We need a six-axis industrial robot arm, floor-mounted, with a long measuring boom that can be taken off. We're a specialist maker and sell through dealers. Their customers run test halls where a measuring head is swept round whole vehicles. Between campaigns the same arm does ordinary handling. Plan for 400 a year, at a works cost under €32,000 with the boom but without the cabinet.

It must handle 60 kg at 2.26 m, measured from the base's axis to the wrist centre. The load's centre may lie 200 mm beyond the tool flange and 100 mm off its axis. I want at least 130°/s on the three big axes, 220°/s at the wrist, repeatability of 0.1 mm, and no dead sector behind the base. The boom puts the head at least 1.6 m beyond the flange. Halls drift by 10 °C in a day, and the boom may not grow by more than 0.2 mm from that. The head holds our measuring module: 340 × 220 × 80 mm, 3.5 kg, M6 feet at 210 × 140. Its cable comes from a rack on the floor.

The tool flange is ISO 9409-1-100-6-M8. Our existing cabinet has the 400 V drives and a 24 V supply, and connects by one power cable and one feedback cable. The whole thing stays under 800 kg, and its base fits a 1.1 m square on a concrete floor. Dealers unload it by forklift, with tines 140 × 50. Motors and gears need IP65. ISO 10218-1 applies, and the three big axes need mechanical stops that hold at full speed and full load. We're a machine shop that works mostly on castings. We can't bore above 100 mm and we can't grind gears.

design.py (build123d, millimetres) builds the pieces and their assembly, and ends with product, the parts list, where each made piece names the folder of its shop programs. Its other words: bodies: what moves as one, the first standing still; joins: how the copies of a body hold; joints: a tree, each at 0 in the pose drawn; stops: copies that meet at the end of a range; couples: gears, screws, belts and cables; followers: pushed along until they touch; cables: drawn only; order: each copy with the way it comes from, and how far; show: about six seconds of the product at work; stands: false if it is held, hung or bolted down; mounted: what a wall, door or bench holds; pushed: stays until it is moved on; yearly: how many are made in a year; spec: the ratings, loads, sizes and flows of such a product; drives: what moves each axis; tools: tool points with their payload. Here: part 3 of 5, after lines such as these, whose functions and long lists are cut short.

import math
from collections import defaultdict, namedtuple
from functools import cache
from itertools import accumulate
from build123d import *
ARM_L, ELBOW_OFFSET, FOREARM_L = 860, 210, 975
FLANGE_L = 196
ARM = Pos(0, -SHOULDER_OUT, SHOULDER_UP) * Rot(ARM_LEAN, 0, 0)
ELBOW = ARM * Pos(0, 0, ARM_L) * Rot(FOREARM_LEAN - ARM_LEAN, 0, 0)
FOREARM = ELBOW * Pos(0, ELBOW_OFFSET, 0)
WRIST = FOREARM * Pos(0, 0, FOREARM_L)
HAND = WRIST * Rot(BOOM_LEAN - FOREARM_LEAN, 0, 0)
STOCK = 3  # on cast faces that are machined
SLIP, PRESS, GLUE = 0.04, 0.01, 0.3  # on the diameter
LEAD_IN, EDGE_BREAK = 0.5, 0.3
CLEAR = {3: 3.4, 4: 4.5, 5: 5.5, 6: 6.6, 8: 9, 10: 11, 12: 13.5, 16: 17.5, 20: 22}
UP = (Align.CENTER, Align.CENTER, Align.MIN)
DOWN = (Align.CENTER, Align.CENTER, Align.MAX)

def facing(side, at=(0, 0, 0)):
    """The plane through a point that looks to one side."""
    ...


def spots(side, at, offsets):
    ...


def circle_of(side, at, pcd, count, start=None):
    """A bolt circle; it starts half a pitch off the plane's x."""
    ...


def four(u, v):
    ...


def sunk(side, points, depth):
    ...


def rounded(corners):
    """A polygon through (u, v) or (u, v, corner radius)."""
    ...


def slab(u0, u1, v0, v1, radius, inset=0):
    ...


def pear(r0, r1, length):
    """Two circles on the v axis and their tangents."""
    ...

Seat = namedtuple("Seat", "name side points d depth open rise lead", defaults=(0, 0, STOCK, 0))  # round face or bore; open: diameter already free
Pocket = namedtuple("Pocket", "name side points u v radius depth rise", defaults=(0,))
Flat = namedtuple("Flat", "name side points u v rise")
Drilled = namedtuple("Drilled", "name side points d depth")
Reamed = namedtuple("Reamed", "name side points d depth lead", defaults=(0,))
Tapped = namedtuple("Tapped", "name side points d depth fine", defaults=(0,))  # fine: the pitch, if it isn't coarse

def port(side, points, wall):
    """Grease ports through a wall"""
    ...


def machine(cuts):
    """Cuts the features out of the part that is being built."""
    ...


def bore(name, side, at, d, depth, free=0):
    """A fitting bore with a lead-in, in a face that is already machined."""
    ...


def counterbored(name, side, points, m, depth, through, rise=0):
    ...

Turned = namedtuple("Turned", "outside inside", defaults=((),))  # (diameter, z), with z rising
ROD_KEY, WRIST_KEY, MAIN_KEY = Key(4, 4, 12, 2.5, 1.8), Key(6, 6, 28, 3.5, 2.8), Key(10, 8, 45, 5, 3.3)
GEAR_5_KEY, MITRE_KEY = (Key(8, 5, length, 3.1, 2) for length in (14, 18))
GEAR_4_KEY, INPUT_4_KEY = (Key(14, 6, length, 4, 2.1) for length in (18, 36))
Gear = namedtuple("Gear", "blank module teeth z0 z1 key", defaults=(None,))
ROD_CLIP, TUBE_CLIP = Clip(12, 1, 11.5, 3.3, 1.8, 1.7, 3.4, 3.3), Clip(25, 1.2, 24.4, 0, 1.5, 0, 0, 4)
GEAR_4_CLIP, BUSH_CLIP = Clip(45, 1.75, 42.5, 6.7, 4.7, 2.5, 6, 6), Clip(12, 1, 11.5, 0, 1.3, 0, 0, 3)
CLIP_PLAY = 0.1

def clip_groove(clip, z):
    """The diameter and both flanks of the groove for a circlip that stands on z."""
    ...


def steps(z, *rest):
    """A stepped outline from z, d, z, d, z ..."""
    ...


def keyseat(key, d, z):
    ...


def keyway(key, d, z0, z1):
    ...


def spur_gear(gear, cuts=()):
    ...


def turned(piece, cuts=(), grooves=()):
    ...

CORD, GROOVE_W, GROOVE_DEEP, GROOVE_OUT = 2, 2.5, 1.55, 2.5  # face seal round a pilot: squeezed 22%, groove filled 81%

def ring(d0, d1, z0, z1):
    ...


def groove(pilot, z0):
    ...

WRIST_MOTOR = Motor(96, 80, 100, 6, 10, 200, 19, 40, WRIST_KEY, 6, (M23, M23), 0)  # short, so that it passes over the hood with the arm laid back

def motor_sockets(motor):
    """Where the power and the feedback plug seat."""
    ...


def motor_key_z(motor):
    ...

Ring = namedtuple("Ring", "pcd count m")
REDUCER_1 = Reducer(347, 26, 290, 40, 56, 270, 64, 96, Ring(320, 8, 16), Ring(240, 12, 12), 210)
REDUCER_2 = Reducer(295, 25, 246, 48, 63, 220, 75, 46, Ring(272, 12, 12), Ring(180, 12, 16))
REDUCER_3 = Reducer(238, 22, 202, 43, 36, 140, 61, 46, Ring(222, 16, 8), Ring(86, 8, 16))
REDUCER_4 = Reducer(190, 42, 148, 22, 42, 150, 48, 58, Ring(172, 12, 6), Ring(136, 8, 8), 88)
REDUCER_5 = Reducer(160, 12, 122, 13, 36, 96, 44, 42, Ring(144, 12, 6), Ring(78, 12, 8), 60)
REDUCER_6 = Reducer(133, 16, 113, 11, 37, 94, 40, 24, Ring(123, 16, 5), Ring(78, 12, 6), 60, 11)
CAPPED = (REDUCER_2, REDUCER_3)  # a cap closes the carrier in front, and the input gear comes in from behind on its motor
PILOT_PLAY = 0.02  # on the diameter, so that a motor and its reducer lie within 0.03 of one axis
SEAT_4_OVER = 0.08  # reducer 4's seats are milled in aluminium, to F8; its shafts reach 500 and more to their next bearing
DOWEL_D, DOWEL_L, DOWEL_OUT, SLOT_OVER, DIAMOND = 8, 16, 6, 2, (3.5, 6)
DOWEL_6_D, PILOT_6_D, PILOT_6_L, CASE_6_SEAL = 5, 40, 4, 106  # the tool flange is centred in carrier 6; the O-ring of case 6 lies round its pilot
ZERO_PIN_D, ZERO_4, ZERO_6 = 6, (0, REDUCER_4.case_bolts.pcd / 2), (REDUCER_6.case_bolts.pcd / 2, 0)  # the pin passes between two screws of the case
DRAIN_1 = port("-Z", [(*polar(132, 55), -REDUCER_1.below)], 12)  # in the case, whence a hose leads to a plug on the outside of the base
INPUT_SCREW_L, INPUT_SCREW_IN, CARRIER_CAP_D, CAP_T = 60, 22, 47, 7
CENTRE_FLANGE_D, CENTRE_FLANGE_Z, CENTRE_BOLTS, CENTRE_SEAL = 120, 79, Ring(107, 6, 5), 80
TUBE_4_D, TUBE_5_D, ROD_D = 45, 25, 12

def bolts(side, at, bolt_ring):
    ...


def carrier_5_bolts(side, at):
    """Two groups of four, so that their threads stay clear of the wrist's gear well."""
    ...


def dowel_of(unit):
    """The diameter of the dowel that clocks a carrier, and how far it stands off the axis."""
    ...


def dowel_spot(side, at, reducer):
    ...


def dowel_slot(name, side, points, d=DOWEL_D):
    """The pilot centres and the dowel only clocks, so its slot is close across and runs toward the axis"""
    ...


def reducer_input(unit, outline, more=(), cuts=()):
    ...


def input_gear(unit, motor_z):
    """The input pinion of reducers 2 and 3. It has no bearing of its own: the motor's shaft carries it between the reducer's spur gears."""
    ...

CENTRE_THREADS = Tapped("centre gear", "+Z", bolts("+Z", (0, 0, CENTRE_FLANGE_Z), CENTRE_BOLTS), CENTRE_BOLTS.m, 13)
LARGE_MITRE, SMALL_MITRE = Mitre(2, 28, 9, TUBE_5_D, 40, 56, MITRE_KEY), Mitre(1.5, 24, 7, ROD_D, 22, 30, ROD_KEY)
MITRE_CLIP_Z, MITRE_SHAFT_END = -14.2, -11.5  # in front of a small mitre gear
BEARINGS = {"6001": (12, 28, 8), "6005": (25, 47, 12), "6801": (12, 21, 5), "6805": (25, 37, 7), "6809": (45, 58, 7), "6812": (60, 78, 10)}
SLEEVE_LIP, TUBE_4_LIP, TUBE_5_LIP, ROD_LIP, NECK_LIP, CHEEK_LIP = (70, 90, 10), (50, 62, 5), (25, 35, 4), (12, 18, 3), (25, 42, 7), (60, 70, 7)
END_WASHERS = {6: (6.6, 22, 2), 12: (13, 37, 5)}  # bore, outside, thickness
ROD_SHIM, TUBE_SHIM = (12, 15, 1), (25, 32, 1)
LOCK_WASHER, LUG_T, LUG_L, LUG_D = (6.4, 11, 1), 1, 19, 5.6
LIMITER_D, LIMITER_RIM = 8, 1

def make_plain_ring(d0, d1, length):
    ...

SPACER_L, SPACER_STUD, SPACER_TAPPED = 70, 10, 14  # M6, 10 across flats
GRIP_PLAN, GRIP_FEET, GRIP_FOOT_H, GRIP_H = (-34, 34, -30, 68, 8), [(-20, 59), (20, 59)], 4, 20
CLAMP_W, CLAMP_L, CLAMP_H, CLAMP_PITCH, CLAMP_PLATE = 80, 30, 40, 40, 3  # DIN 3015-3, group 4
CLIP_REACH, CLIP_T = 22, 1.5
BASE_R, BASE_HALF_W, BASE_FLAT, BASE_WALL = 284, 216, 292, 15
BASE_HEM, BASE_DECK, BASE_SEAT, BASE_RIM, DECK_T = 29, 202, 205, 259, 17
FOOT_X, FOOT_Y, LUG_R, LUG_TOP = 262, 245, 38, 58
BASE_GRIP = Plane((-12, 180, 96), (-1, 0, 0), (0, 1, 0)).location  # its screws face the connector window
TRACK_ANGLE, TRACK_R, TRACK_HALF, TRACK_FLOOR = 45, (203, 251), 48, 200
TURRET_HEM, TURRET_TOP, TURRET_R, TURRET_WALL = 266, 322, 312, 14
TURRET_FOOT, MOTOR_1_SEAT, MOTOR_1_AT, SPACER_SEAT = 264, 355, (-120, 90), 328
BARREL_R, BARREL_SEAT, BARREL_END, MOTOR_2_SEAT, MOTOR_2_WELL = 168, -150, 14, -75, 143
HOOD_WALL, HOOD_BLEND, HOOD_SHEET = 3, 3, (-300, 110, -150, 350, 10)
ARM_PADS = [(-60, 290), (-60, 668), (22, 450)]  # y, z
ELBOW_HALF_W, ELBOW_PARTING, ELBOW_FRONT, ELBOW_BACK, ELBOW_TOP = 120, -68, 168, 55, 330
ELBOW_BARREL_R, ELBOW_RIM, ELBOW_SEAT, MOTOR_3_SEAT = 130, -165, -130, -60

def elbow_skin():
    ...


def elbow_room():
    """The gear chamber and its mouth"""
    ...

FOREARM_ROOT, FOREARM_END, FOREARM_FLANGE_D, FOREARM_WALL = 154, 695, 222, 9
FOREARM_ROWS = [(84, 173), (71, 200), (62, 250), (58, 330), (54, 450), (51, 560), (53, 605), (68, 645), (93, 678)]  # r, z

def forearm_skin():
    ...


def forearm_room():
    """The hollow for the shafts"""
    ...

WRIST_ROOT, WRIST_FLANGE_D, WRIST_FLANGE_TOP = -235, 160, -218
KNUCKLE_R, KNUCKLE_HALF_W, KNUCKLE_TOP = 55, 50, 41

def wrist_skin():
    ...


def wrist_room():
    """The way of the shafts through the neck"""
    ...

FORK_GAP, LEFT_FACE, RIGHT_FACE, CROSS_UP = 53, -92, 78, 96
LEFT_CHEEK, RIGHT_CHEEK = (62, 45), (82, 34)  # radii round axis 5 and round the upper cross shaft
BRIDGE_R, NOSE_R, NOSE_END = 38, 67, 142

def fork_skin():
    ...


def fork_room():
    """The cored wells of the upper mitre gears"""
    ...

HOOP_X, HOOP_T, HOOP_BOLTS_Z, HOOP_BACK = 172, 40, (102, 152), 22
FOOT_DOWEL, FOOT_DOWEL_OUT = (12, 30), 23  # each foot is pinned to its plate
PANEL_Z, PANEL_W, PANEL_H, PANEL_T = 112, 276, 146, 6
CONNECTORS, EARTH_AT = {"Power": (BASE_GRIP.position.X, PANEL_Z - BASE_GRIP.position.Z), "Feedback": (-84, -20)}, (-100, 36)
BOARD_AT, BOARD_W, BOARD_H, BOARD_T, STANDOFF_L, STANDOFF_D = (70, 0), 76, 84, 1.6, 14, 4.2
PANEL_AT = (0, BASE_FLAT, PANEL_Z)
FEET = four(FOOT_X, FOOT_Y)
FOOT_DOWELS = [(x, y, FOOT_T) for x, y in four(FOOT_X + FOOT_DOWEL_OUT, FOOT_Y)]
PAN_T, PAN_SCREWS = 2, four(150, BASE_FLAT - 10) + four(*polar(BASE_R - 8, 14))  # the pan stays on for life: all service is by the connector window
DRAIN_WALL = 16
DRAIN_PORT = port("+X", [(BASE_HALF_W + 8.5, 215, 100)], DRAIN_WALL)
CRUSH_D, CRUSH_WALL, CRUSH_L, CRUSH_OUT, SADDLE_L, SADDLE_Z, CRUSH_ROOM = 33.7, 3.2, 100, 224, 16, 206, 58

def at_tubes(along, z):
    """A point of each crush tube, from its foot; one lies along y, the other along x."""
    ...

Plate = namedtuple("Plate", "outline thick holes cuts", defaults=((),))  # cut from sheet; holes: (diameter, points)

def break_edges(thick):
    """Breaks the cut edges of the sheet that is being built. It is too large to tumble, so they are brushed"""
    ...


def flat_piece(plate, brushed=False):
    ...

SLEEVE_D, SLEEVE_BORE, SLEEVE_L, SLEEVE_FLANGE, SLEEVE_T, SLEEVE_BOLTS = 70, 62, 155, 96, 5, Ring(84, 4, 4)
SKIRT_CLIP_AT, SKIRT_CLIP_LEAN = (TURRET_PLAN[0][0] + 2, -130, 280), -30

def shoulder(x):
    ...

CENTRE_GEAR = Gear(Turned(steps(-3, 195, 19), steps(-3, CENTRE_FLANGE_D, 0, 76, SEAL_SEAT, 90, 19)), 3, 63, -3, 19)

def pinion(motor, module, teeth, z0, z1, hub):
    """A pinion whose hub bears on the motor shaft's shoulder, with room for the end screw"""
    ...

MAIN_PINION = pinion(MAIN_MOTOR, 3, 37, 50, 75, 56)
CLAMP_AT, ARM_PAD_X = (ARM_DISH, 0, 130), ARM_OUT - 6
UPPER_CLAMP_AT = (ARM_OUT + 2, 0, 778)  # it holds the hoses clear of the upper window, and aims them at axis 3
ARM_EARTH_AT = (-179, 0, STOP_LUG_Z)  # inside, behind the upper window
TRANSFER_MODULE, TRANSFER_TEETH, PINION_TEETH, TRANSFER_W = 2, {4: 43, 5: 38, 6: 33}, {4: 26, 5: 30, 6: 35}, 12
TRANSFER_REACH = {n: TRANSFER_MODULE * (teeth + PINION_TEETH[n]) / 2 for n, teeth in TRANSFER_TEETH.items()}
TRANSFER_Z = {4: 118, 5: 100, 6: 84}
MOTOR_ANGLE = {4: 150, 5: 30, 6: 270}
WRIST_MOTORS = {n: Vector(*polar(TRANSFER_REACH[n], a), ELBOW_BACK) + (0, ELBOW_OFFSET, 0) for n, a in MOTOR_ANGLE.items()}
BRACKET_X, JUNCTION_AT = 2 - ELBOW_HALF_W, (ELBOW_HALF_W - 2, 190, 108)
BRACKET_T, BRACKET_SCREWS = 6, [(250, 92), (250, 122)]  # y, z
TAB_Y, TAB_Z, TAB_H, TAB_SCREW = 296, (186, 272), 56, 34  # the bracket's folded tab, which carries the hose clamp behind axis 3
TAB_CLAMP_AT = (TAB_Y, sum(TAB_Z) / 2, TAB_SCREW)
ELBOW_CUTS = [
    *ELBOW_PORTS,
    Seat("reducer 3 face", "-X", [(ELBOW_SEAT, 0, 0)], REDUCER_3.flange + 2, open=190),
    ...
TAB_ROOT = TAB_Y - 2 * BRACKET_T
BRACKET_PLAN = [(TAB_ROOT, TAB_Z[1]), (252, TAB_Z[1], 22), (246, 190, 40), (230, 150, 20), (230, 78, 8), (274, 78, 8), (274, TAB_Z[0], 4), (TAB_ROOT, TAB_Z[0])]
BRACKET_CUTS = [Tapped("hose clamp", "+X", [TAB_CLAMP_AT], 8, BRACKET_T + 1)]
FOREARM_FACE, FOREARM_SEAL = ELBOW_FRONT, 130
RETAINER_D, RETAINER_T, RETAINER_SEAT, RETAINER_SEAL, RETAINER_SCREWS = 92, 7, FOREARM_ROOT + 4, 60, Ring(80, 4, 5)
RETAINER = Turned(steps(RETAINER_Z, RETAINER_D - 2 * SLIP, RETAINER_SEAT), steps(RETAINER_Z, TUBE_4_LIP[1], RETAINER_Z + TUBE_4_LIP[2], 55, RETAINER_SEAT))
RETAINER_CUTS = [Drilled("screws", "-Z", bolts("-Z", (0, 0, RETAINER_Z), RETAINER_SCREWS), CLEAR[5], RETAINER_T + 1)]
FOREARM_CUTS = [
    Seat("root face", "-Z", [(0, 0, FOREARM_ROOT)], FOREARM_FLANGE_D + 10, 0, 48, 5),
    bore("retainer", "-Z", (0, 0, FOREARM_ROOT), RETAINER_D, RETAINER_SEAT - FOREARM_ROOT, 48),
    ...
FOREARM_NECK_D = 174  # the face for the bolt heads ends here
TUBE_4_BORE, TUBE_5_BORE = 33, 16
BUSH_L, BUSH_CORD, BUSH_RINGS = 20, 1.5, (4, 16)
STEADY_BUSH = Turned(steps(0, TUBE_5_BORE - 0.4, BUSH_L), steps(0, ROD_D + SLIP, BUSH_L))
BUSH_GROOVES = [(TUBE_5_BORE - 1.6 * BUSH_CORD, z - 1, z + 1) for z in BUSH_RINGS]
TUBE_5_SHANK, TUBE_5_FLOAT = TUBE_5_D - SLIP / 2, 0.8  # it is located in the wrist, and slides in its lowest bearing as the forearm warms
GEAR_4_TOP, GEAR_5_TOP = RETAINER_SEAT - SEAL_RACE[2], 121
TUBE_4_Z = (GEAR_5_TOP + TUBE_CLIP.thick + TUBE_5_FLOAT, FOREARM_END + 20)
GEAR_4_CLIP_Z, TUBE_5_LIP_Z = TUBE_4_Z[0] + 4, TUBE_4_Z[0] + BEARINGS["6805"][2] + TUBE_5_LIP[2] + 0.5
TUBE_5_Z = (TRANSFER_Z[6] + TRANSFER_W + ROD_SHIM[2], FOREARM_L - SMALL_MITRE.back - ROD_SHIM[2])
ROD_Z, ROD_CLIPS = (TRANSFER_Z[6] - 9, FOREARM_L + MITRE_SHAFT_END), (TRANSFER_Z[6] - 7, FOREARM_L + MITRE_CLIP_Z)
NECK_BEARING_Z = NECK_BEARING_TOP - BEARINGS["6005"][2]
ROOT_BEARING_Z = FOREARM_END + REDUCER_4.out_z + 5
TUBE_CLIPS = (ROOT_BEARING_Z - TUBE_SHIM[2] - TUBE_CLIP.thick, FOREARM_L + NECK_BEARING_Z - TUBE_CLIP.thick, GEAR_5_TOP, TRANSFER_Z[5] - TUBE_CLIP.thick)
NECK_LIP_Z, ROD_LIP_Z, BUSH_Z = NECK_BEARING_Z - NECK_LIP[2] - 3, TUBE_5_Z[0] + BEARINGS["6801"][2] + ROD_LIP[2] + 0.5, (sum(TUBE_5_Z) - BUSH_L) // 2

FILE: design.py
BUSH_CLIPS = (BUSH_Z - BUSH_CLIP.thick - 2 * CLIP_PLAY, BUSH_Z + BUSH_L + 2 * CLIP_PLAY)
SEAT_6805 = BEARINGS["6805"][1] - PRESS
TUBE_4 = Turned(steps(TUBE_4_Z[0], TUBE_4_D - SLIP / 2, GEAR_4_TOP, TUBE_4_D + PRESS, RETAINER_SEAT + BEARINGS["6809"][2],
                      TUBE_4_D + 3, FOREARM_END - REDUCER_4.below - 4, TUBE_4_D + PRESS, TUBE_4_Z[1]),
                steps(TUBE_4_Z[0], SEAT_6805, TUBE_4_Z[0] + BEARINGS["6805"][2], TUBE_5_LIP[1], TUBE_5_LIP_Z, TUBE_4_BORE, TUBE_4_Z[1]))
TUBE_5 = Turned(steps(TUBE_5_Z[0], TUBE_5_SHANK, FOREARM_L + NECK_BEARING_Z, TUBE_5_D + PRESS, TUBE_5_Z[1]), steps(TUBE_5_Z[0], TUBE_5_BORE, TUBE_5_Z[1]))
ROD_BEARINGS_Z = (TUBE_5_Z[0], TUBE_5_Z[1] - BEARINGS["6801"][2])
ROD = Turned(steps(ROD_Z[0], ROD_D + PRESS, ROD_BEARINGS_Z[0] + BEARINGS["6801"][2], ROD_D - SLIP, ROD_BEARINGS_Z[1], ROD_D + PRESS, ROD_Z[1]))
TUBE_5_GROOVES, ROD_GROOVES = [clip_groove(TUBE_CLIP, z) for z in TUBE_CLIPS], [clip_groove(ROD_CLIP, z) for z in ROD_CLIPS] + [clip_groove(BUSH_CLIP, z) for z in BUSH_CLIPS]
TUBE_4_GROOVES = [clip_groove(GEAR_4_CLIP, GEAR_4_CLIP_Z)]
MITRE_KEY_Z = MITRE_KEY.length / 2 - LARGE_MITRE.back
TUBE_4_KEYS, TUBE_5_KEYS, ROD_KEYS = {GEAR_4_KEY: 140.5, INPUT_4_KEY: FOREARM_END - 1}, {GEAR_5_KEY: 113.5, MITRE_KEY: FOREARM_L + MITRE_KEY_Z}, (87, FOREARM_L - 23)
TUBE_4_CUTS = [keyseat(key, TUBE_4_D, z) for key, z in TUBE_4_KEYS.items()]
TUBE_5_CUTS = [*[keyseat(key, TUBE_5_D, z) for key, z in TUBE_5_KEYS.items()],
               *[Reamed("bearing seat", side, [(0, 0, z)], BEARINGS["6801"][1] + play, BEARINGS["6801"][2], LEAD_IN) for side, z, play in zip(("-Z", "+Z"), TUBE_5_Z, (-PRESS, PRESS))],
               Reamed("seal seat", "-Z", [(0, 0, TUBE_5_Z[0])], ROD_LIP[1], ROD_LIP_Z - TUBE_5_Z[0], LEAD_IN)]
ROD_CUTS = [keyseat(ROD_KEY, ROD_D, z) for z in ROD_KEYS]


def transfer_gear(axis, hub, inside, key):
    z0, z1, low, high = TRANSFER_Z[axis], TRANSFER_Z[axis] + TRANSFER_W, inside[0][1], inside[-1][1]
    outside = (steps(low, hub, z0) if low < z0 else []) + steps(z0, TRANSFER_MODULE * (TRANSFER_TEETH[axis] + 2), z1) + (steps(z1, hub, high) if high > z1 else [])
    return Gear(Turned(outside, inside), TRANSFER_MODULE, TRANSFER_TEETH[axis], z0, z1, key)


# Gears 4 and 5 slide onto their keys by hand, up to the seal race and a snap ring, and a ring keeps each on: no press force goes through a bearing or reducer 4.
# Gear 6 is pressed on while a drift backs the rod through the wrist's crown.
TRANSFER_GEARS = {4: transfer_gear(4, 68, steps(TRANSFER_Z[4], 60, GEAR_4_CLIP_Z + GEAR_4_CLIP.thick, TUBE_4_D, GEAR_4_TOP), GEAR_4_KEY),
                  5: transfer_gear(5, 38, steps(TRANSFER_Z[5], TUBE_5_D, GEAR_5_TOP), GEAR_5_KEY),
                  6: transfer_gear(6, 25, steps(ROD_CLIPS[0] + ROD_CLIP.thick, ROD_D, TRANSFER_Z[6] + TRANSFER_W), ROD_KEY)}
WRIST_PINIONS = {n: pinion(WRIST_MOTOR, TRANSFER_MODULE, PINION_TEETH[n], z - ELBOW_BACK, z - ELBOW_BACK + TRANSFER_W, 36) for n, z in TRANSFER_Z.items()}


def make_elbow_housing():
    with BuildPart() as housing:
        add(elbow_skin())
        add(elbow_room(), mode=Mode.SUBTRACT)
        machine(ELBOW_CUTS)
    return housing.part


def make_hose_bracket():
    t = BRACKET_T
    with BuildPart() as bracket:
        extrude(rounded(BRACKET_PLAN), amount=t, dir=(0, 0, 1))
        with Locations(BRACKET_SCREWS):
            Hole(CLEAR[8] / 2)
        fold = rounded([(TAB_ROOT - 1, 0), (TAB_Y, 0, 2 * t), (TAB_Y, TAB_H), (TAB_Y - t, TAB_H), (TAB_Y - t, t, t), (TAB_ROOT - 1, t)])
        extrude(Plane.XZ.offset(-TAB_Z[0]) * fold, amount=TAB_Z[1] - TAB_Z[0], dir=(0, 1, 0))
        machine(BRACKET_CUTS)
    return bracket.part


def make_seal_retainer():
    return turned(RETAINER, RETAINER_CUTS)


def make_forearm():
    with BuildPart() as forearm:
        add(forearm_skin())
        add(forearm_room(), mode=Mode.SUBTRACT)
        add(ring(FOREARM_NECK_D, 240, FOREARM_FACE, 180), mode=Mode.SUBTRACT)
        add(ring(FOREARM_FLANGE_D - 2 * SLIP, 240, FOREARM_ROOT - 5, 180), mode=Mode.SUBTRACT)
        add([groove(FOREARM_SEAL, FOREARM_ROOT), groove(RETAINER_SEAL, RETAINER_SEAT)], mode=Mode.SUBTRACT)
        machine(FOREARM_CUTS)
    return forearm.part


def make_outer_tube():
    return turned(TUBE_4, TUBE_4_CUTS, TUBE_4_GROOVES)


def make_steady_bush():
    return turned(STEADY_BUSH, grooves=BUSH_GROOVES)


def make_bush_ring():
    with BuildPart() as part:
        Torus((TUBE_5_BORE - BUSH_CORD) / 2, BUSH_CORD / 2)
    return part.part


def make_middle_tube():
    return turned(TUBE_5, TUBE_5_CUTS, TUBE_5_GROOVES)


def make_inner_rod():
    return turned(ROD, ROD_CUTS, ROD_GROOVES)


def make_transfer_gear(axis):
    return spur_gear(TRANSFER_GEARS[axis])


def make_wrist_pinion(axis):
    return spur_gear(WRIST_PINIONS[axis])


# ---------------------------------------------------------------- wrist
CARRIER_4_Z = FOREARM_END + REDUCER_4.out_z - FOREARM_L
REDUCER_5_X = RIGHT_FACE + REDUCER_5.thick
CARRIER_5_X = REDUCER_5_X - REDUCER_5.out_z
WRIST_CAP_D, ZERO_5 = 62, -49
WRIST_PIN = dowel_spot("-Z", (0, 0, CARRIER_4_Z), REDUCER_4)  # pressed into the wrist, since no anvil can back the carrier of the sealed reducer 4
WRIST_PORTS = [port(side, [(0, way * KNUCKLE_R, 0)], KNUCKLE_R - WRIST_CAP_D / 2) for side, way in (("+Y", 1), ("-Y", -1))]  # in and out, for the mitre gears
CARTRIDGE_D, CARTRIDGE_OUT, CARTRIDGE_IN, CARTRIDGE_BOLTS, CARTRIDGE_SUNK = 40, -71, -31, Ring(49, 4, 4), 13
GEAR_FLOOR, SPUR_OUT, SPUR_IN, SPUR_MODULE, SPUR_TEETH = -71, -86, -74, 1.5, 32

WRIST_CUTS = [
    *WRIST_PORTS,
    Seat("root face", "-Z", [(0, 0, WRIST_ROOT)], REDUCER_4.flange + 4, 0, 36, 4),
    bore("carrier pilot", "-Z", (0, 0, WRIST_ROOT), REDUCER_4.out + SEAT_4_OVER, CARRIER_4_Z - WRIST_ROOT, 36),
    bore("root bearing", "-Z", (0, 0, CARRIER_4_Z), BEARINGS["6005"][1] - PRESS, ROOT_BEARING_Z + BEARINGS["6005"][2] - FOREARM_L - CARRIER_4_Z, 36),
    Reamed("zero pin", "-Z", [(*ZERO_4, WRIST_ROOT)], ZERO_PIN_D, WRIST_FLANGE_TOP - WRIST_ROOT + 1),
    Drilled("carrier bolts", "-Z", bolts("-Z", (0, 0, CARRIER_4_Z), REDUCER_4.out_bolts), CLEAR[8], 20),
    Reamed("diamond pin", "-Z", WRIST_PIN, DOWEL_D, DOWEL_L - DOWEL_OUT + LEAD_IN),
    Flat("crown", "+Z", [(0, 0, KNUCKLE_TOP)], 2 * KNUCKLE_HALF_W + 10, 76, STOCK),
    bore("gear well", "+Z", (0, 0, KNUCKLE_TOP), WRIST_CAP_D, KNUCKLE_TOP + 35, 34),
    bore("bearing seat", "+Z", (0, 0, -35), BEARINGS["6005"][1] + PRESS, -35 - NECK_BEARING_Z, 34),
    bore("seal seat", "+Z", (0, 0, NECK_BEARING_Z), NECK_LIP[1], NECK_BEARING_Z - NECK_LIP_Z, 34),
    Seat("right face", "+X", [(KNUCKLE_HALF_W, 0, 0)], 2 * KNUCKLE_R + 4, 0, 0, 4),
    bore("carrier 5 pilot", "+X", (KNUCKLE_HALF_W, 0, 0), REDUCER_5.out, KNUCKLE_HALF_W - CARRIER_5_X),
    Seat("gear way", "+X", [(CARRIER_5_X, 0, 0)], 61, 30, 0, 0),
    Tapped("carrier 5", "+X", carrier_5_bolts("+X", (CARRIER_5_X, 0, 0)), 8, 17),
    dowel_slot("dowel slot", "+X", dowel_spot("+X", (CARRIER_5_X, 0, 0), REDUCER_5)),
    Seat("left face", "-X", [(-KNUCKLE_HALF_W, 0, 0)], 2 * KNUCKLE_R + 4, 0, 0, 4),
    Reamed("zero pin", "-X", [(-KNUCKLE_HALF_W, 0, ZERO_5)], ZERO_PIN_D, 8),
    bore("cartridge", "-X", (-KNUCKLE_HALF_W, 0, 0), CARTRIDGE_D, 30),
    Tapped("cartridge", "-X", bolts("-X", (-KNUCKLE_HALF_W, 0, 0), CARTRIDGE_BOLTS), 4, 10)]
WRIST_NECK_D = 118  # the face for the washers ends here

LEFT_COVER_T, LEFT_COVER_EDGE, LEFT_COVER_SEAL = 6, 2, (43, 33.5)
LEFT_COVER_SCREWS = [(way * y, z) for y, z in ((39, -33), (46, 48), (26, 125)) for way in (-1, 1)]
FORK_PORT = port("+X", [(RIGHT_FACE, 0, CROSS_UP)], 21)
FORK_CUTS = [
    FORK_PORT,
    Flat("left face", "-X", [(LEFT_FACE, 0, 40)], 210, 128, 4),
    Pocket("gear pocket", "-X", [(LEFT_FACE, 0, CROSS_UP / 2)], CROSS_UP + 56, 56, 28, GEAR_FLOOR - LEFT_FACE),
    bore("support bearing", "-X", (LEFT_FACE, 0, 0), BEARINGS["6812"][1] - PRESS, CARTRIDGE_OUT + BEARINGS["6812"][2] - LEFT_FACE),
    bore("seal seat", "-X", (CARTRIDGE_OUT + BEARINGS["6812"][2], 0, 0), CHEEK_LIP[1], CHEEK_LIP[2] + 3),
    Seat("cartridge well", "-X", [(LEFT_FACE, 0, CROSS_UP)], 61, -KNUCKLE_HALF_W - LEFT_FACE, 0, 0),
    bore("cartridge", "-X", (-KNUCKLE_HALF_W, 0, CROSS_UP), CARTRIDGE_D, 44),
    Tapped("cartridge", "-X", bolts("-X", (-KNUCKLE_HALF_W, 0, CROSS_UP), CARTRIDGE_BOLTS), 4, 10),
    Reamed("idler pin", "-X", [(GEAR_FLOOR, 0, CROSS_UP / 2)], 8, 14),
    Tapped("cover", "-X", [(LEFT_FACE, y, z) for y, z in LEFT_COVER_SCREWS], 4, 11),
    Reamed("zero pin", "-X", [(LEFT_FACE, 0, ZERO_5)], ZERO_PIN_D, 2 - FORK_GAP - LEFT_FACE),
    Flat("right face", "+X", [(RIGHT_FACE, 0, 24)], 218, 168, 5),
    bore("reducer 5 pilot", "+X", (RIGHT_FACE, 0, 0), REDUCER_5.body, RIGHT_FACE - FORK_GAP + 1),
    Tapped("reducer 5", "+X", bolts("+X", (RIGHT_FACE, 0, 0), REDUCER_5.case_bolts), 6, 15),
    Seat("nose face", "+Z", [(0, 0, NOSE_END)], 2 * NOSE_R + 4, 0, 0, 4),
    bore("reducer 6 pilot", "+Z", (0, 0, NOSE_END), REDUCER_6.body, REDUCER_6.below + 1),
    Seat("room for carrier 6", "+Z", [(0, 0, NOSE_END - REDUCER_6.below - 1)], 92, REDUCER_6.tail, 0, 0),
    Seat("gear well", "+Z", [(0, 0, NOSE_END - REDUCER_6.below - REDUCER_6.tail - 1)], 42, 43, 0, 0),
    Reamed("zero pin", "+Z", [(*ZERO_6, NOSE_END)], ZERO_PIN_D, 12),
    Tapped("reducer 6", "+Z", bolts("+Z", (0, 0, NOSE_END), REDUCER_6.case_bolts), 5, 11)]

SEAT_6001 = BEARINGS["6001"][1] - PRESS
CARTRIDGE = Turned(steps(CARTRIDGE_OUT, BEARINGS["6812"][0] + PRESS, -KNUCKLE_HALF_W, CARTRIDGE_D - SLIP, CARTRIDGE_IN),
                   steps(CARTRIDGE_OUT, SEAT_6001, CARTRIDGE_OUT + 8, 24, CARTRIDGE_IN - 8, SEAT_6001, CARTRIDGE_IN))
CARTRIDGE_CUTS = counterbored("screws", "-Z", bolts("-Z", (0, 0, CARTRIDGE_OUT), CARTRIDGE_BOLTS), 4, CARTRIDGE_SUNK, 1 - KNUCKLE_HALF_W - CARTRIDGE_OUT)
CROSS_SHAFT = Turned(steps(SPUR_OUT - 3, ROD_D + PRESS, CARTRIDGE_OUT + 8, 15, CARTRIDGE_IN - 8, ROD_D + PRESS, MITRE_SHAFT_END))
CHEEK_CLIP_Z, IDLER_BEARING_Z = SPUR_OUT - ROD_CLIP.thick, SPUR_OUT + 2
CROSS_GROOVES, IDLER_GROOVES = [clip_groove(ROD_CLIP, z) for z in (CHEEK_CLIP_Z, MITRE_CLIP_Z)], [clip_groove(ROD_CLIP, IDLER_BEARING_Z - ROD_CLIP.thick)]
CROSS_KEYS = (-79, -23)
CROSS_SHAFT_CUTS = [keyseat(ROD_KEY, ROD_D, z) for z in CROSS_KEYS]
SPUR_D = SPUR_MODULE * (SPUR_TEETH + 2)
# The cheek gears slide onto their keys by hand, so no press force goes through the cartridges' bearings.
CHEEK_GEAR = Gear(Turned(steps(SPUR_OUT, SPUR_D, SPUR_IN, 22, CARTRIDGE_OUT - 1), steps(SPUR_OUT, ROD_D + SLIP / 2, CARTRIDGE_OUT - 1)), SPUR_MODULE, SPUR_TEETH, SPUR_OUT, SPUR_IN, ROD_KEY)
IDLER_SHANK = 8 + 3 * PRESS
IDLER_GEAR = Gear(Turned(steps(SPUR_OUT, SPUR_D, SPUR_IN), steps(SPUR_OUT, 25, IDLER_BEARING_Z, SEAT_6001, SPUR_IN)), SPUR_MODULE, SPUR_TEETH, SPUR_OUT, SPUR_IN)
IDLER_PIN = Turned(steps(LEFT_FACE + 0.3, ROD_D + PRESS, IDLER_BEARING_Z + BEARINGS["6001"][2], 15, GEAR_FLOOR, IDLER_SHANK, GEAR_FLOOR + 12))  # the cover keeps it in
LEFT_COVER_PORT = port("+Z", [(0, 20, LEFT_COVER_T)], LEFT_COVER_T)
LEFT_COVER = Plate(pear(*LEFT_CHEEK, CROSS_UP), LEFT_COVER_T, [], [Drilled("screws", "+Z", spots("+Z", (0, 0, LEFT_COVER_T), LEFT_COVER_SCREWS), CLEAR[4], LEFT_COVER_T + 1), LEFT_COVER_PORT,
                                                                    Drilled("way for the zero pin", "+Z", [(0, ZERO_5, LEFT_COVER_T)], CLEAR[ZERO_PIN_D], LEFT_COVER_T + 1)])
RIGHT_COVER_T = 10
RIGHT_COVER = Turned([(123, -22), (131, -18), (131, -RIGHT_COVER_T), *steps(-RIGHT_COVER_T, REDUCER_5.flange, 0)])
RIGHT_COVER_CUTS = [bore("recess", "+Z", (0, 0, 0), REDUCER_5.body, REDUCER_5.below + 5), Drilled("screws", "+Z", bolts("+Z", (0, 0, 0), REDUCER_5.case_bolts), CLEAR[6], RIGHT_COVER_T + 1)]

# ISO 9409-1-100-6-M8
TOOL_D, TOOL_RECESS, TOOL_RECESS_DEEP, TOOL_BOLTS = 125, 63, 7, Ring(100, 6, 8)
CARRIER_6_Z = NOSE_END + REDUCER_6.out_z
TOOL_PIN = [(TOOL_BOLTS.pcd / 2, 0, FLANGE_L)]
# The recess is blind: with its O-ring the flange closes the fork's grease chamber.
TOOL_FLANGE = Turned(steps(CARRIER_6_Z - PILOT_6_L, PILOT_6_D - PILOT_PLAY, CARRIER_6_Z, TOOL_D, FLANGE_L))
TOOL_FLANGE_CUTS = [*counterbored("carrier screws", "+Z", bolts("+Z", (0, 0, FLANGE_L), REDUCER_6.out_bolts), 6, 6.5, 15),
                    bore("recess", "+Z", (0, 0, FLANGE_L), TOOL_RECESS, TOOL_RECESS_DEEP),
                    dowel_slot("dowel slot", "-Z", dowel_spot("-Z", (0, 0, CARRIER_6_Z), REDUCER_6), DOWEL_6_D),
                    Pocket("notch for the zero pin", "+Z", [(ZERO_6[0] + 4, 0, FLANGE_L)], 16, ZERO_PIN_D, ZERO_PIN_D / 2, FLANGE_L - CARRIER_6_Z + 0.3),
                    Tapped("tool", "+Z", bolts("+Z", (0, 0, FLANGE_L), TOOL_BOLTS), 8, 17), Reamed("pin", "+Z", TOOL_PIN, DOWEL_D, DOWEL_L - DOWEL_OUT + 1)]


def make_wrist_body():
    with BuildPart() as body:
        add(wrist_skin())
        add(wrist_room(), mode=Mode.SUBTRACT)
        add(ring(WRIST_NECK_D, 180, WRIST_FLANGE_TOP, WRIST_FLANGE_TOP + 8), mode=Mode.SUBTRACT)
        machine(WRIST_CUTS)
    return body.part


def make_tilting_fork():
    with BuildPart() as fork:
        add(fork_skin())
        add(fork_room(), mode=Mode.SUBTRACT)
        machine(FORK_CUTS)
    return fork.part


def make_bearing_sleeve():
    return turned(CARTRIDGE, CARTRIDGE_CUTS)


def make_cross_shaft():
    return turned(CROSS_SHAFT, CROSS_SHAFT_CUTS, CROSS_GROOVES)


def make_cheek_gear():
    return spur_gear(CHEEK_GEAR)


def make_idler_gear():
    return spur_gear(IDLER_GEAR)


def make_idler_pin():
    return turned(IDLER_PIN, grooves=IDLER_GROOVES)


def cover_seal_line(out=0):
    return pear(*[r + out for r in LEFT_COVER_SEAL], CROSS_UP)


def make_cover_seal():
    with BuildPart() as seal:
        with BuildSketch(facing("+X", (0, -LEFT_COVER_SEAL[0], 0))):
            Circle(CORD / 2)
        sweep(path=cover_seal_line().outer_wire())
    return seal.part


def make_gear_cover():
    with BuildPart() as cover:
        extrude(LEFT_COVER.outline, amount=LEFT_COVER_T, dir=(0, 0, 1))
        chamfer(cover.faces().sort_by(Axis.Z)[-1].edges(), LEFT_COVER_EDGE)
        extrude(cover_seal_line(GROOVE_W / 2) - cover_seal_line(-GROOVE_W / 2), amount=GROOVE_DEEP, dir=(0, 0, 1), mode=Mode.SUBTRACT)
        machine(LEFT_COVER.cuts)
    return cover.part


def make_reducer_cover():
    return turned(RIGHT_COVER, RIGHT_COVER_CUTS)


def make_tool_flange():
    return turned(TOOL_FLANGE, TOOL_FLANGE_CUTS)


def make_reducer_input(axis):
    """The input of each reducer, as its maker supplies it"""
    if axis == 1:
        low = -REDUCER_1.below
        outline = Turned(steps(low, REDUCER_1.input, REDUCER_1.out_z + 2, CENTRE_FLANGE_D - SLIP, CENTRE_FLANGE_Z), steps(low, SLEEVE_D + 6, CENTRE_FLANGE_Z))
        return reducer_input(REDUCER_1, outline, [groove(CENTRE_SEAL, CENTRE_FLANGE_Z - GROOVE_DEEP)], [CENTRE_THREADS])
    if axis == 2:
        return input_gear(REDUCER_2, BARREL_SEAT - MOTOR_2_SEAT)
    if axis == 3:
        return input_gear(REDUCER_3, ELBOW_SEAT - MOTOR_3_SEAT)
    if axis == 4:
        low, floor, high = -REDUCER_4.below - 3, TUBE_4_Z[1] - FOREARM_END + 1, REDUCER_4.out_z - 2
        outline = Turned(steps(low, REDUCER_4.input, high), steps(low, TUBE_4_D + PRESS + SLIP, floor, TUBE_4_BORE, high))
        return reducer_input(REDUCER_4, outline, [keyway(INPUT_4_KEY, TUBE_4_D, low, floor)])
    if axis == 5:
        outline = Turned(steps(-REDUCER_5.below - 4, REDUCER_5.input, REDUCER_5_X - LARGE_MITRE.back, TUBE_5_D + PRESS, REDUCER_5_X - 25))
        return reducer_input(REDUCER_5, outline, cuts=[keyseat(MITRE_KEY, TUBE_5_D, REDUCER_5_X + MITRE_KEY_Z)])
    apex = CROSS_UP - NOSE_END
    d, z0, z1 = clip_groove(ROD_CLIP, apex - MITRE_CLIP_Z - ROD_CLIP.thick)
    outline = Turned(steps(apex - MITRE_SHAFT_END, ROD_D + PRESS, z0, d, z1, ROD_D + PRESS, apex + SMALL_MITRE.back, REDUCER_6.input, REDUCER_6.out_z - PILOT_6_L - 3))
    return reducer_input(REDUCER_6, outline, cuts=[keyseat(ROD_KEY, ROD_D, apex - CROSS_KEYS[1])])


# ---------------------------------------------------------------- boom and head, along axis 6 from the wrist centre
ADAPTER_T, ADAPTER_NECK, ADAPTER_TOP, NECK_BOLTS = 12, 82, 338, Ring(68, 10, 6)
LOWER_TUBE_D, LOWER_TUBE_WALL, LOWER_TUBE_Z = 100, 3, (ADAPTER_TOP + 10, 1236)
UPPER_TUBE_D, UPPER_TUBE_WALL, UPPER_TUBE_Z = 65, 2.5, (1240, 2028)
SOCKET_TOP, COLLAR_Z, HEAD_Z, HEAD_PLATE_T, HEAD_BOLTS = 418, (1166, 1300), 2040, 6, Ring(94, 4, 6)
HEAD_PLATE_Z = HEAD_Z - HEAD_PLATE_T
ADAPTER = Turned(steps(FLANGE_L - 5, TOOL_RECESS - SLIP, FLANGE_L, 116, FLANGE_L + ADAPTER_T, ADAPTER_NECK - SLIP, ADAPTER_TOP), steps(FLANGE_L - 5, 56, ADAPTER_TOP))
ADAPTER_CUTS = [Drilled("flange bolts", "-Z", bolts("-Z", (0, 0, FLANGE_L), TOOL_BOLTS), CLEAR[8], ADAPTER_T + 1), dowel_slot("pin slot", "-Z", TOOL_PIN),
                Tapped("socket", "+Z", bolts("+Z", (0, 0, ADAPTER_TOP), NECK_BOLTS), 6, 17)]
BOOM_SOCKET = Turned([(104, ADAPTER_TOP - 14), *steps(ADAPTER_TOP + 6, 148, 368), *steps(368, 122, SOCKET_TOP)],
                     steps(ADAPTER_TOP - 14, ADAPTER_NECK, ADAPTER_TOP, 50, LOWER_TUBE_Z[0], LOWER_TUBE_D + GLUE, SOCKET_TOP))
BOOM_SOCKET_CUTS = [Drilled("screws", "-Z", bolts("-Z", (0, 0, ADAPTER_TOP), NECK_BOLTS), CLEAR[6], 11)]
STEP_COLLAR = Turned([*steps(COLLAR_Z[0], 110, UPPER_TUBE_Z[0] + 2), (72, COLLAR_Z[1])],
                     steps(COLLAR_Z[0], LOWER_TUBE_D + GLUE, LOWER_TUBE_Z[1], 56, UPPER_TUBE_Z[0], UPPER_TUBE_D + GLUE, COLLAR_Z[1]))
HEAD_SOCKET = Turned(steps(HEAD_PLATE_Z - 76, 76, HEAD_PLATE_Z - 12, 110, HEAD_PLATE_Z), steps(HEAD_PLATE_Z - 76, UPPER_TUBE_D + GLUE, UPPER_TUBE_Z[1], 56, HEAD_PLATE_Z))
HEAD_SOCKET_CUTS = [Tapped("plate", "+Z", bolts("+Z", (0, 0, HEAD_PLATE_Z), HEAD_BOLTS), 6, 15)]
HEAD_L, HEAD_W, HEAD_H, SHEET, BEND_R, TRAY_LIP, CLINCH_HOLE = 390, 290, 135, 2, 2, 28, 5.4
HEAD_SCREWS = [(p.X, p.Y) for p in bolts("+Z", (0, 0, 0), HEAD_BOLTS)]
MODULE, MODULE_FEET, MODULE_FOOT_H = (340, 220, 70), four(105, 70), 10
MODULE_PORTS, PORT_D, PORT_L = [(146, 20), (-146, 20), (-146, 80), (146, 80)], 30, 26
LID_SCREWS_X, LID_SCREW_Z = (-170, 0, 170), 17
HEAD_PLATE = Plate(slab(-120, 120, -85, 85, 8), HEAD_PLATE_T, [(CLEAR[6], HEAD_SCREWS + MODULE_FEET)])
TRAY_W, TRAY_H = HEAD_W - 2 * SHEET, HEAD_H - SHEET - BEND_R
TRAY_END_W, TRAY_LIP_L = TRAY_W - 2 * (SHEET + BEND_R), HEAD_L - 2 * (SHEET + BEND_R)
TRAY_HOLES = [(CLEAR[6], HEAD_SCREWS + MODULE_FEET), (PORT_D + 2, MODULE_PORTS)]
MODULE_THREADS = Tapped("feet", "-Z", [(x, y, 0) for x, y in MODULE_FEET], 6, 14)


def make_boom_adapter():
    return turned(ADAPTER, ADAPTER_CUTS)


def make_boom_socket():
    return turned(BOOM_SOCKET, BOOM_SOCKET_CUTS)


def make_boom_tube(d, wall, ends):
    return make_plain_ring(d - 2 * wall, d, ends[1] - ends[0])


def make_step_collar():
    return turned(STEP_COLLAR)


def make_head_socket():
    return turned(HEAD_SOCKET, HEAD_SOCKET_CUTS)


def make_head_plate():
    return flat_piece(HEAD_PLATE)


def channel(width, height):
    """The section of a sheet with both edges folded up."""
    a, b = width / 2, width / 2 - SHEET
    return rounded([(-a, height), (-a, 0, BEND_R + SHEET), (a, 0, BEND_R + SHEET), (a, height), (b, height), (b, SHEET, BEND_R), (-b, SHEET, BEND_R), (-b, height)])


def make_head_tray():
    with BuildPart() as tray:
        extrude(Plane.XZ * channel(HEAD_L, TRAY_H), amount=TRAY_END_W / 2 - 1, both=True)
        extrude(Plane.YZ * channel(TRAY_W, TRAY_LIP), amount=TRAY_LIP_L / 2 - 1, both=True)
        break_edges(SHEET)
        for d, points in TRAY_HOLES:
            with Locations(points):
                Hole(d / 2)
        with Locations([(x, 0, LID_SCREW_Z) for x in LID_SCREWS_X]):
            Cylinder(CLINCH_HOLE / 2, HEAD_W, rotation=(90, 0, 0), mode=Mode.SUBTRACT)
    return tray.part


def make_head_lid():
    with BuildPart() as lid:
        extrude(Plane.YZ * channel(HEAD_W, HEAD_H), amount=HEAD_L / 2, both=True)
        break_edges(SHEET)
        with Locations([(x, 0, HEAD_H - LID_SCREW_Z) for x in LID_SCREWS_X]):
            Cylinder(2.5, HEAD_W, rotation=(90, 0, 0), mode=Mode.SUBTRACT)
    return lid.part


def make_measuring_module():
    with BuildPart() as module:
        with Locations((0, 0, MODULE_FOOT_H)):
            Box(*MODULE, align=UP)
            fillet(module.edges().filter_by(Axis.Z), 6)
            with Locations(MODULE_FEET):
                Cylinder(8, MODULE_FOOT_H, align=DOWN)
            with Locations(MODULE_PORTS):
                Cylinder(PORT_D / 2, MODULE_FOOT_H + PORT_L, align=DOWN)
        machine([MODULE_THREADS])
    return module.part


# ---------------------------------------------------------------- places, and the order of assembly
PLACES, BODIES, JOINS = defaultdict(list), defaultdict(list), []
FLOOR, FLIP = Location(), Rot(180, 0, 0)


def on(frame, side, at):
    return frame * facing(side, at).location


def point(frame, *at):
    return (frame * Pos(Vector(*at))).position


def way(frame, *direction):
    return point(frame, *(direction or (0, 0, 1))) - frame.position


def put(piece, body, place, **joined):
    """Places one copy; press=other, glue=other and so on join it."""
    PLACES[piece].append(place)
    name = f"{piece}-{len(PLACES[piece])}"
    BODIES[body].append(name)
    JOINS.extend([name, other, kind] for kind, other in joined.items() if other)
    return name


def fit(names, frame, travel):
    """A step: the copies come along the frame's z, from above, or from below if travel is negative."""
    return {"put": [names] if isinstance(names, str) else names, "from": way(frame, 0, 0, math.copysign(1, travel)), "travel": abs(travel)}


def mount(piece, body, place, travel, **joined):
    return fit(put(piece, body, place, **joined), place, travel)


def unit(name, frame, travel, *steps):
    """A group that is built on the bench, and its way in."""
    return {"group": name, "steps": list(steps)}, fit("@" + name, frame, travel)


def screws(size, body, frame, side, points, kind="Screw"):
    names = [put(f"{kind} {size}", body, on(frame, side, p)) for p in points]
    return fit(names, on(frame, side, (0, 0, 0)), int(size.split("x")[1]) + 30)


def washed(size, washer, thick, body, frame, points, **way_in):
    """Screws from above, each on its washer."""
    return [*[mount(washer, body, frame * Pos(Vector(p)), 30) for p in points], screws(size, body, frame, "+Z", sunk("+Z", points, -thick)) | way_in]


def earth_screw(body, place, travel):
    """The serrated washer lies under the lug, and bites into the bare metal."""
    return [mount("Lock washer", body, place, travel), mount("Earth lug", body, place * Pos(0, 0, LOCK_WASHER[2]), travel),
            screws("M6x8", body, place, "+Z", [(0, 0, LOCK_WASHER[2] + LUG_T)], "Button screw") | {"travel": travel}]


def hose_clip(body, place):
    return [mount("Hose clip", body, place, 20), screws("M8x16", body, place, "+Z", [(0, 0, CLIP_T)])]


def dowel(d, body, face, seat):
    return mount(f"Dowel {d}x{DOWEL_L}", body, face * Pos(0, 0, DOWEL_OUT - DOWEL_L), 30, press=seat)


def bearing(number, place, travel, housing, shaft):
    """housing, shaft: the body of each ring and the copy that it is pressed into or onto; None if it slides."""
    return fit([put(f"Bearing {number} {name}", body, place, press=seat) for name, (body, seat) in (("outer", housing), ("inner", shaft))], place, travel)


def key_in(key, d, z, body, frame):
    return mount(f"Key {key.w}x{key.h}x{key.length}", body, on(frame, "+X", (d / 2 - key.in_shaft, 0, z)), key.h)


def o_ring(pilot, body, face, travel):
    """In the groove of a face that looks along z."""
    return mount(f"O-ring {pilot}", body, face * Pos(0, 0, -GROOVE_DEEP / 2), travel)


def shim(sizes, body, frame, z, travel):
    return mount("Shim {}x{}x{}".format(*sizes), body, frame * Pos(0, 0, z), travel)


def circlip(clip, body, frame, z, travel):
    return mount("Bush snap ring" if clip is BUSH_CLIP else f"Circlip {clip.d}", body, frame * Pos(0, 0, z), travel)


def lip_seal(size, body, back, travel, seat):
    """back: where its back lies, looking toward the grease."""
    return mount("Shaft seal {}x{}x{}".format(*size), body, back, travel, press=seat)


def plugs(ports, body, frame):
    return [mount("Grease plug", body, on(frame, cut.side, p), 20) for cut in ports for p in cut.points]


def hose_clamp(body, place):
    return [mount("Hose clamp", body, place, 200), screws("M8x55", body, place, "+Z", [(0, 0, CLAMP_H + CLAMP_PLATE)]) | {"travel": 200}]


def lead_grip(body, place):
    return [mount("Lead grip", body, place, 140), screws("M6x30", body, place, "+Z", [(x, y, GRIP_H) for x, y in GRIP_FEET]) | {"travel": 140}]


def hood_screws(points):
    return [fit([put("Hood sleeve", "turret", Pos(x, y, TURRET_TOP)) for x, y in points], FLOOR, 20),
            screws("M6x12", "turret", FLOOR, "+Z", [(x, y, TURRET_TOP + HOOD_WALL + LIMITER_RIM) for x, y in points], "Button screw")]


def small_mitre(body, frame, shaft):
    return [mount("Small mitre gear", body, frame, 30, press=shaft), circlip(ROD_CLIP, body, frame, MITRE_CLIP_Z, 10)]


def meshed(frame, teeth, mate, mate_teeth, contact):
    """The frame turned about its z until its gear's gap takes the mate's tooth at the contact."""
    angles, tangents = [], []
    for f in (frame, mate):
        p = point(f.inverse(), contact)
        angles.append(math.degrees(math.atan2(p.Y, p.X)))
        tangents.append(way(f, -p.Y, p.X, 0))
    ahead = 0.5 - math.copysign(1, tangents[0].dot(tangents[1])) * angles[1] * mate_teeth / 360
    return frame * Rot(0, 0, (angles[0] + ahead * 360 / teeth) % (360 / teeth))


def reducer(n, size, frame, case_body, carrier_body, input_body=None, input_frame=None):
    """A reducer on the bench, where an anvil backs its carrier while dowel and cap are pressed in."""
    names = [put(f"Reducer {n} case", case_body, frame), put(f"Reducer {n} carrier", carrier_body, CARRIERS.get(n, frame))]
    if size not in CAPPED:
        names.append(put(f"Reducer {n} input", input_body, input_frame))
    pilot, face = (CASE_6_SEAL, frame * FLIP * Pos(0, 0, (size.below + GROOVE_DEEP) / 2)) if size is REDUCER_6 else (size.body, frame * FLIP)
    bench = [fit(names, frame, 10), o_ring(pilot, case_body, face, size.below + 40)]
    if size.out_seal:
        bench.append(o_ring(size.out_seal, carrier_body, frame * Pos(0, 0, size.out_z), 40))
    if size is not REDUCER_4:
        d, off = dowel_of(size)
        bench.append(dowel(d, carrier_body, CARRIERS.get(n, frame) * Pos(off, 0, size.out_z), names[1]))
    if size in CAPPED:
        bench.append(mount("Carrier cap", carrier_body, frame * Pos(0, 0, size.out_z), 20, press=names[1]))
    return bench


def case_screws(screw, size, body, frame, deep=0):
    return screws(screw, body, frame, "+Z", bolts("+Z", (0, 0, size.thick - deep), size.case_bolts))


def motor(n, kind, size, body, frame, rotor_frame, gear=None):
    """A motor with its seal, its key, and a pinion or its reducer's input gear; then its four screws and two plugs."""
    rotor, m, seat, sockets = f"rotor {n}", size.end_screw, size.reach + 1, motor_sockets(size)
    bench = [fit([put(f"{kind} motor case", body, frame), put(f"{kind} motor rotor", rotor, rotor_frame)], frame, 10),
             o_ring(size.pilot, body, frame, 70), key_in(size.key, size.shaft, motor_key_z(size), rotor, rotor_frame)]
    if gear:
        bench += [mount(gear, rotor, rotor_frame, 70), mount(f"End washer M{m}", rotor, rotor_frame * Pos(0, 0, seat), 50),
                  screws({6: "M6x16", 12: "M12x25"}[m], rotor, rotor_frame, "+Z", [(0, 0, seat + END_WASHERS[m][2])])]
    else:
        bench += [mount(f"Reducer {n} input", rotor, INPUT_GEARS[n], 70), screws(f"M{m}x{INPUT_SCREW_L}", rotor, rotor_frame, "+Z", [(0, 0, size.reach + INPUT_SCREW_L - INPUT_SCREW_IN)])]
    return [*unit(f"motor {n}", frame, -260, *bench),
            screws({6: "M6x20", 10: "M10x25"}[size.screw], body, frame, "-Z", circle_of("-Z", (0, 0, -size.flange), size.pcd, 4)) | {"travel": 300},
            fit([put(f"Motor plug M{plug.thread}", body, frame * socket) for socket, plug in zip(sockets, size.plugs)], frame * sockets[0], 15)]


def cartridge(k, body, frame, shaft_body, shaft_frame):
    """A cross shaft in its sleeve, with its mitre gear; the sealant under the sleeve's flange isn't drawn"""
    seats = (body, f"Bearing sleeve-{k}"), (shaft_body, f"Cross shaft-{k}")
    return [*unit(f"cartridge {k}", frame, -110, mount("Bearing sleeve", body, frame, 10), mount("Cross shaft", shaft_body, shaft_frame, 80),
                  bearing("6001", frame * Pos(0, 0, CARTRIDGE_OUT), -40, *seats), bearing("6001", frame * Pos(0, 0, CARTRIDGE_IN - 8), 40, *seats),
                  shim(ROD_SHIM, shaft_body, frame, CARTRIDGE_OUT - ROD_SHIM[2], -30), shim(ROD_SHIM, shaft_body, frame, CARTRIDGE_IN, 30),
                  *[key_in(ROD_KEY, ROD_D, z, shaft_body, shaft_frame) for z in CROSS_KEYS], *small_mitre(shaft_body, shaft_frame, seats[1][1])),
            screws("M4x16", body, frame, "-Z", bolts("-Z", (0, 0, CARTRIDGE_OUT + CARTRIDGE_SUNK), CARTRIDGE_BOLTS))]


PANEL = on(FLOOR, "+Y", PANEL_AT)
BOARD, BOARD_COVER = PANEL * Pos(*BOARD_AT, PANEL_T - STANDOFF_L) * FLIP, PANEL * Pos(BOARD_AT) * FLIP
EARTH, ARM_EARTH = PANEL * Pos(EARTH_AT) * FLIP, on(ARM, "-X", ARM_EARTH_AT) * Rot(0, 0, 180)
SLIDER = Pos(0, 0, TRACK_FLOOR) * Rot(0, 0, TRACK_ANGLE)
CRUSH_TUBES = [Plane(at, (0, 0, 1), along).location for at, along in zip(at_tubes(0, SADDLE_Z + CRUSH_D / 2), ((0, 1, 0), (1, 0, 0)))]
NIPPLES = [on(FLOOR, "-X", *sunk("+X", DRAIN_PORT.points, DRAIN_WALL)), on(Pos(0, 0, BASE_SEAT), "-Z", *DRAIN_1.points)]
TURRET_GRIP = Pos(0, 0, SPACER_SEAT + SPACER_L)
UNIT_1, UNIT_2, UNIT_3 = Pos(0, 0, BASE_SEAT), on(FLOOR, "-X", shoulder(BARREL_SEAT)), on(ELBOW, "-X", (ELBOW_SEAT, 0, 0))
UNIT_4, UNIT_5, UNIT_6 = FOREARM * Pos(0, 0, FOREARM_END), on(HAND, "-X", (REDUCER_5_X, 0, 0)), HAND * Pos(0, 0, NOSE_END)
CARRIERS = {2: on(ARM, "-X", (BARREL_SEAT, 0, 0)), 3: on(ARM, "-X", (ELBOW_SEAT, 0, ARM_L)), 5: on(WRIST, "-X", (REDUCER_5_X, 0, 0))}
CENTRE, INPUT_GEARS = UNIT_1 * Pos(0, 0, CENTRE_FLANGE_Z), {2: UNIT_2 * Rot(0, 0, 90), 3: UNIT_3 * Rot(0, 0, 180)}
MOTORS = {1: on(FLOOR, "-Z", (*MOTOR_1_AT, MOTOR_1_SEAT)) * Rot(0, 0, -90), 2: on(FLOOR, "-X", shoulder(MOTOR_2_SEAT)) * Rot(0, 0, 90),
          3: on(ELBOW, "-X", (MOTOR_3_SEAT, 0, 0)) * Rot(0, 0, 180), **{n: ELBOW * Pos(at) * Rot(0, 0, 90 * (n == 4)) for n, at in WRIST_MOTORS.items()}}

ROTORS = {**MOTORS, 1: meshed(MOTORS[1], MAIN_PINION.teeth, CENTRE, CENTRE_GEAR.teeth, Vector(MOTOR_1_AT) / 2),
          **{n: meshed(MOTORS[n], PINION_TEETH[n], FOREARM, TRANSFER_TEETH[n], point(FOREARM, polar(TRANSFER_REACH[n] / 2, a))) for n, a in MOTOR_ANGLE.items()}}
LOWER_CROSS, UPPER_CROSS, IDLER_AXIS = on(WRIST, "+X", (0, 0, 0)), on(HAND, "+X", (0, 0, CROSS_UP)), on(HAND, "+X", (0, 0, CROSS_UP / 2))
INPUT_5 = meshed(on(WRIST, "-X", (0, 0, 0)), LARGE_MITRE.teeth, WRIST, LARGE_MITRE.teeth, point(WRIST, 1, 0, -1))
LOWER_SHAFT = meshed(LOWER_CROSS, SMALL_MITRE.teeth, WRIST, SMALL_MITRE.teeth, point(WRIST, -1, 0, -1))
IDLER = meshed(IDLER_AXIS, SPUR_TEETH, LOWER_SHAFT, SPUR_TEETH, point(HAND, 0, 0, CROSS_UP / 4))
UPPER_SHAFT = meshed(UPPER_CROSS, SPUR_TEETH, IDLER, SPUR_TEETH, point(HAND, 0, 0, CROSS_UP * 3 / 4))
INPUT_6 = meshed(on(HAND, "-Z", (0, 0, CROSS_UP)), SMALL_MITRE.teeth, UPPER_SHAFT, SMALL_MITRE.teeth, point(HAND, -1, 0, CROSS_UP + 1))
BRACKET, GEAR_COVER = ELBOW * Plane.YZ.offset(BRACKET_X - BRACKET_T).location, HAND * Plane((LEFT_FACE, 0, 0), (0, -1, 0), (-1, 0, 0)).location
LOWER_CLAMP, UPPER_CLAMP, TAB_CLAMP = on(ARM, "-X", CLAMP_AT), on(ARM, "-X", UPPER_CLAMP_AT), on(BRACKET, "+X", TAB_CLAMP_AT)
TAB_CLIP = TAB_CLAMP * Pos(0, 0, CLAMP_H + CLAMP_PLATE)
JUNCTION_BOX, HEAD = on(ELBOW, "+X", JUNCTION_AT), HAND * Pos(0, 0, HEAD_Z)
CLIP, SKIRT_CLIP = on(ARM, "-X", (ARM_PAD_X, *ARM_PADS[2])), on(FLOOR, "-X", SKIRT_CLIP_AT) * Rot(0, 0, SKIRT_CLIP_LEAN) * Pos(0, CLIP_REACH / 2, 0)
TIE_R, TIE_Z = FOREARM_ROWS[4]
FOREARM_TIE, BOOM_TIES = FOREARM * Pos(0, 0, TIE_Z) * Rot(0, 0, 25), [HAND * Pos(0, 0, z) * Rot(0, 0, 105) for z in (SOCKET_TOP + 110, COLLAR_Z[0] - 60)]
HOSE_TIES = [(body, frame * Plane(at, Vector(toward).cross(Vector(along)), along).location) for body, frame, at, along, toward in (  # toward: the tool hose
    ("turret", FLOOR, (-302, -304, 426), (-3, -3, 3), (-2, 2, 1)), ("lower arm", ARM, (-284, 17, 702), (-4, 1, 6), (-6, 1, -4)),
    ("elbow", ELBOW, (-372, 118, 108), (1, 4, 4), (0, 1, -1)))]
HOOPS = [Pos(x, y, 0) * Plane((0, 0, 0), (0, y, 0), (y, 0, 0)).location * Pos(0, 0, -HOOP_T / 2) for x, y in four(HOOP_X, BASE_FLAT)]

# Every screw goes in with thread locker. Those of the reducers are tightened by torque wrench: as class 12.9 on iron, as 8.8 on or in aluminium (M6 9.5 kN, M8 17 kN).
# Those beside a motor or in a well of the lower arm are reached with a hex bit on a long extension.
ORDER = [
    # base
    {"put": [put("Foot plate", "base", Pos(x, y, 0) * Rot(0, 0, 180 * (x < 0))) for x, y in FEET]},
    fit([put("Dowel {}x{}".format(*FOOT_DOWEL), "base", Pos(p), press=f"Foot plate-{k}") for k, p in enumerate(sunk("+Z", FOOT_DOWELS, FOOT_DOWEL[1] / 2), 1)], FLOOR, 30),
    *unit("base", FLOOR, 60, mount("Base", "base", FLOOR, 10), mount("Drain nipple", "base", NIPPLES[0], 20), *plugs([DRAIN_PORT], "base", FLOOR),
          mount("Base pan", "base", Pos(0, 0, BASE_HEM - PAN_T), -30),
          screws("M5x10", "base", FLOOR, "-Z", [(x, y, BASE_HEM - PAN_T) for x, y in PAN_SCREWS], "Button screw")),
    screws("M20x55", "base", FLOOR, "+Z", [(x, y, LUG_TOP) for x, y in FEET]),
    *[fit(put("Fork hoop", "base", hoop), on(hoop, "+X", (0, 0, 0)), 40) for hoop in HOOPS],
    *[screws("M16x45", "base", hoop, "+X", [(HOOP_BACK, z, HOOP_T / 2) for z in HOOP_BOLTS_Z]) for hoop in HOOPS],
    *lead_grip("base", BASE_GRIP),
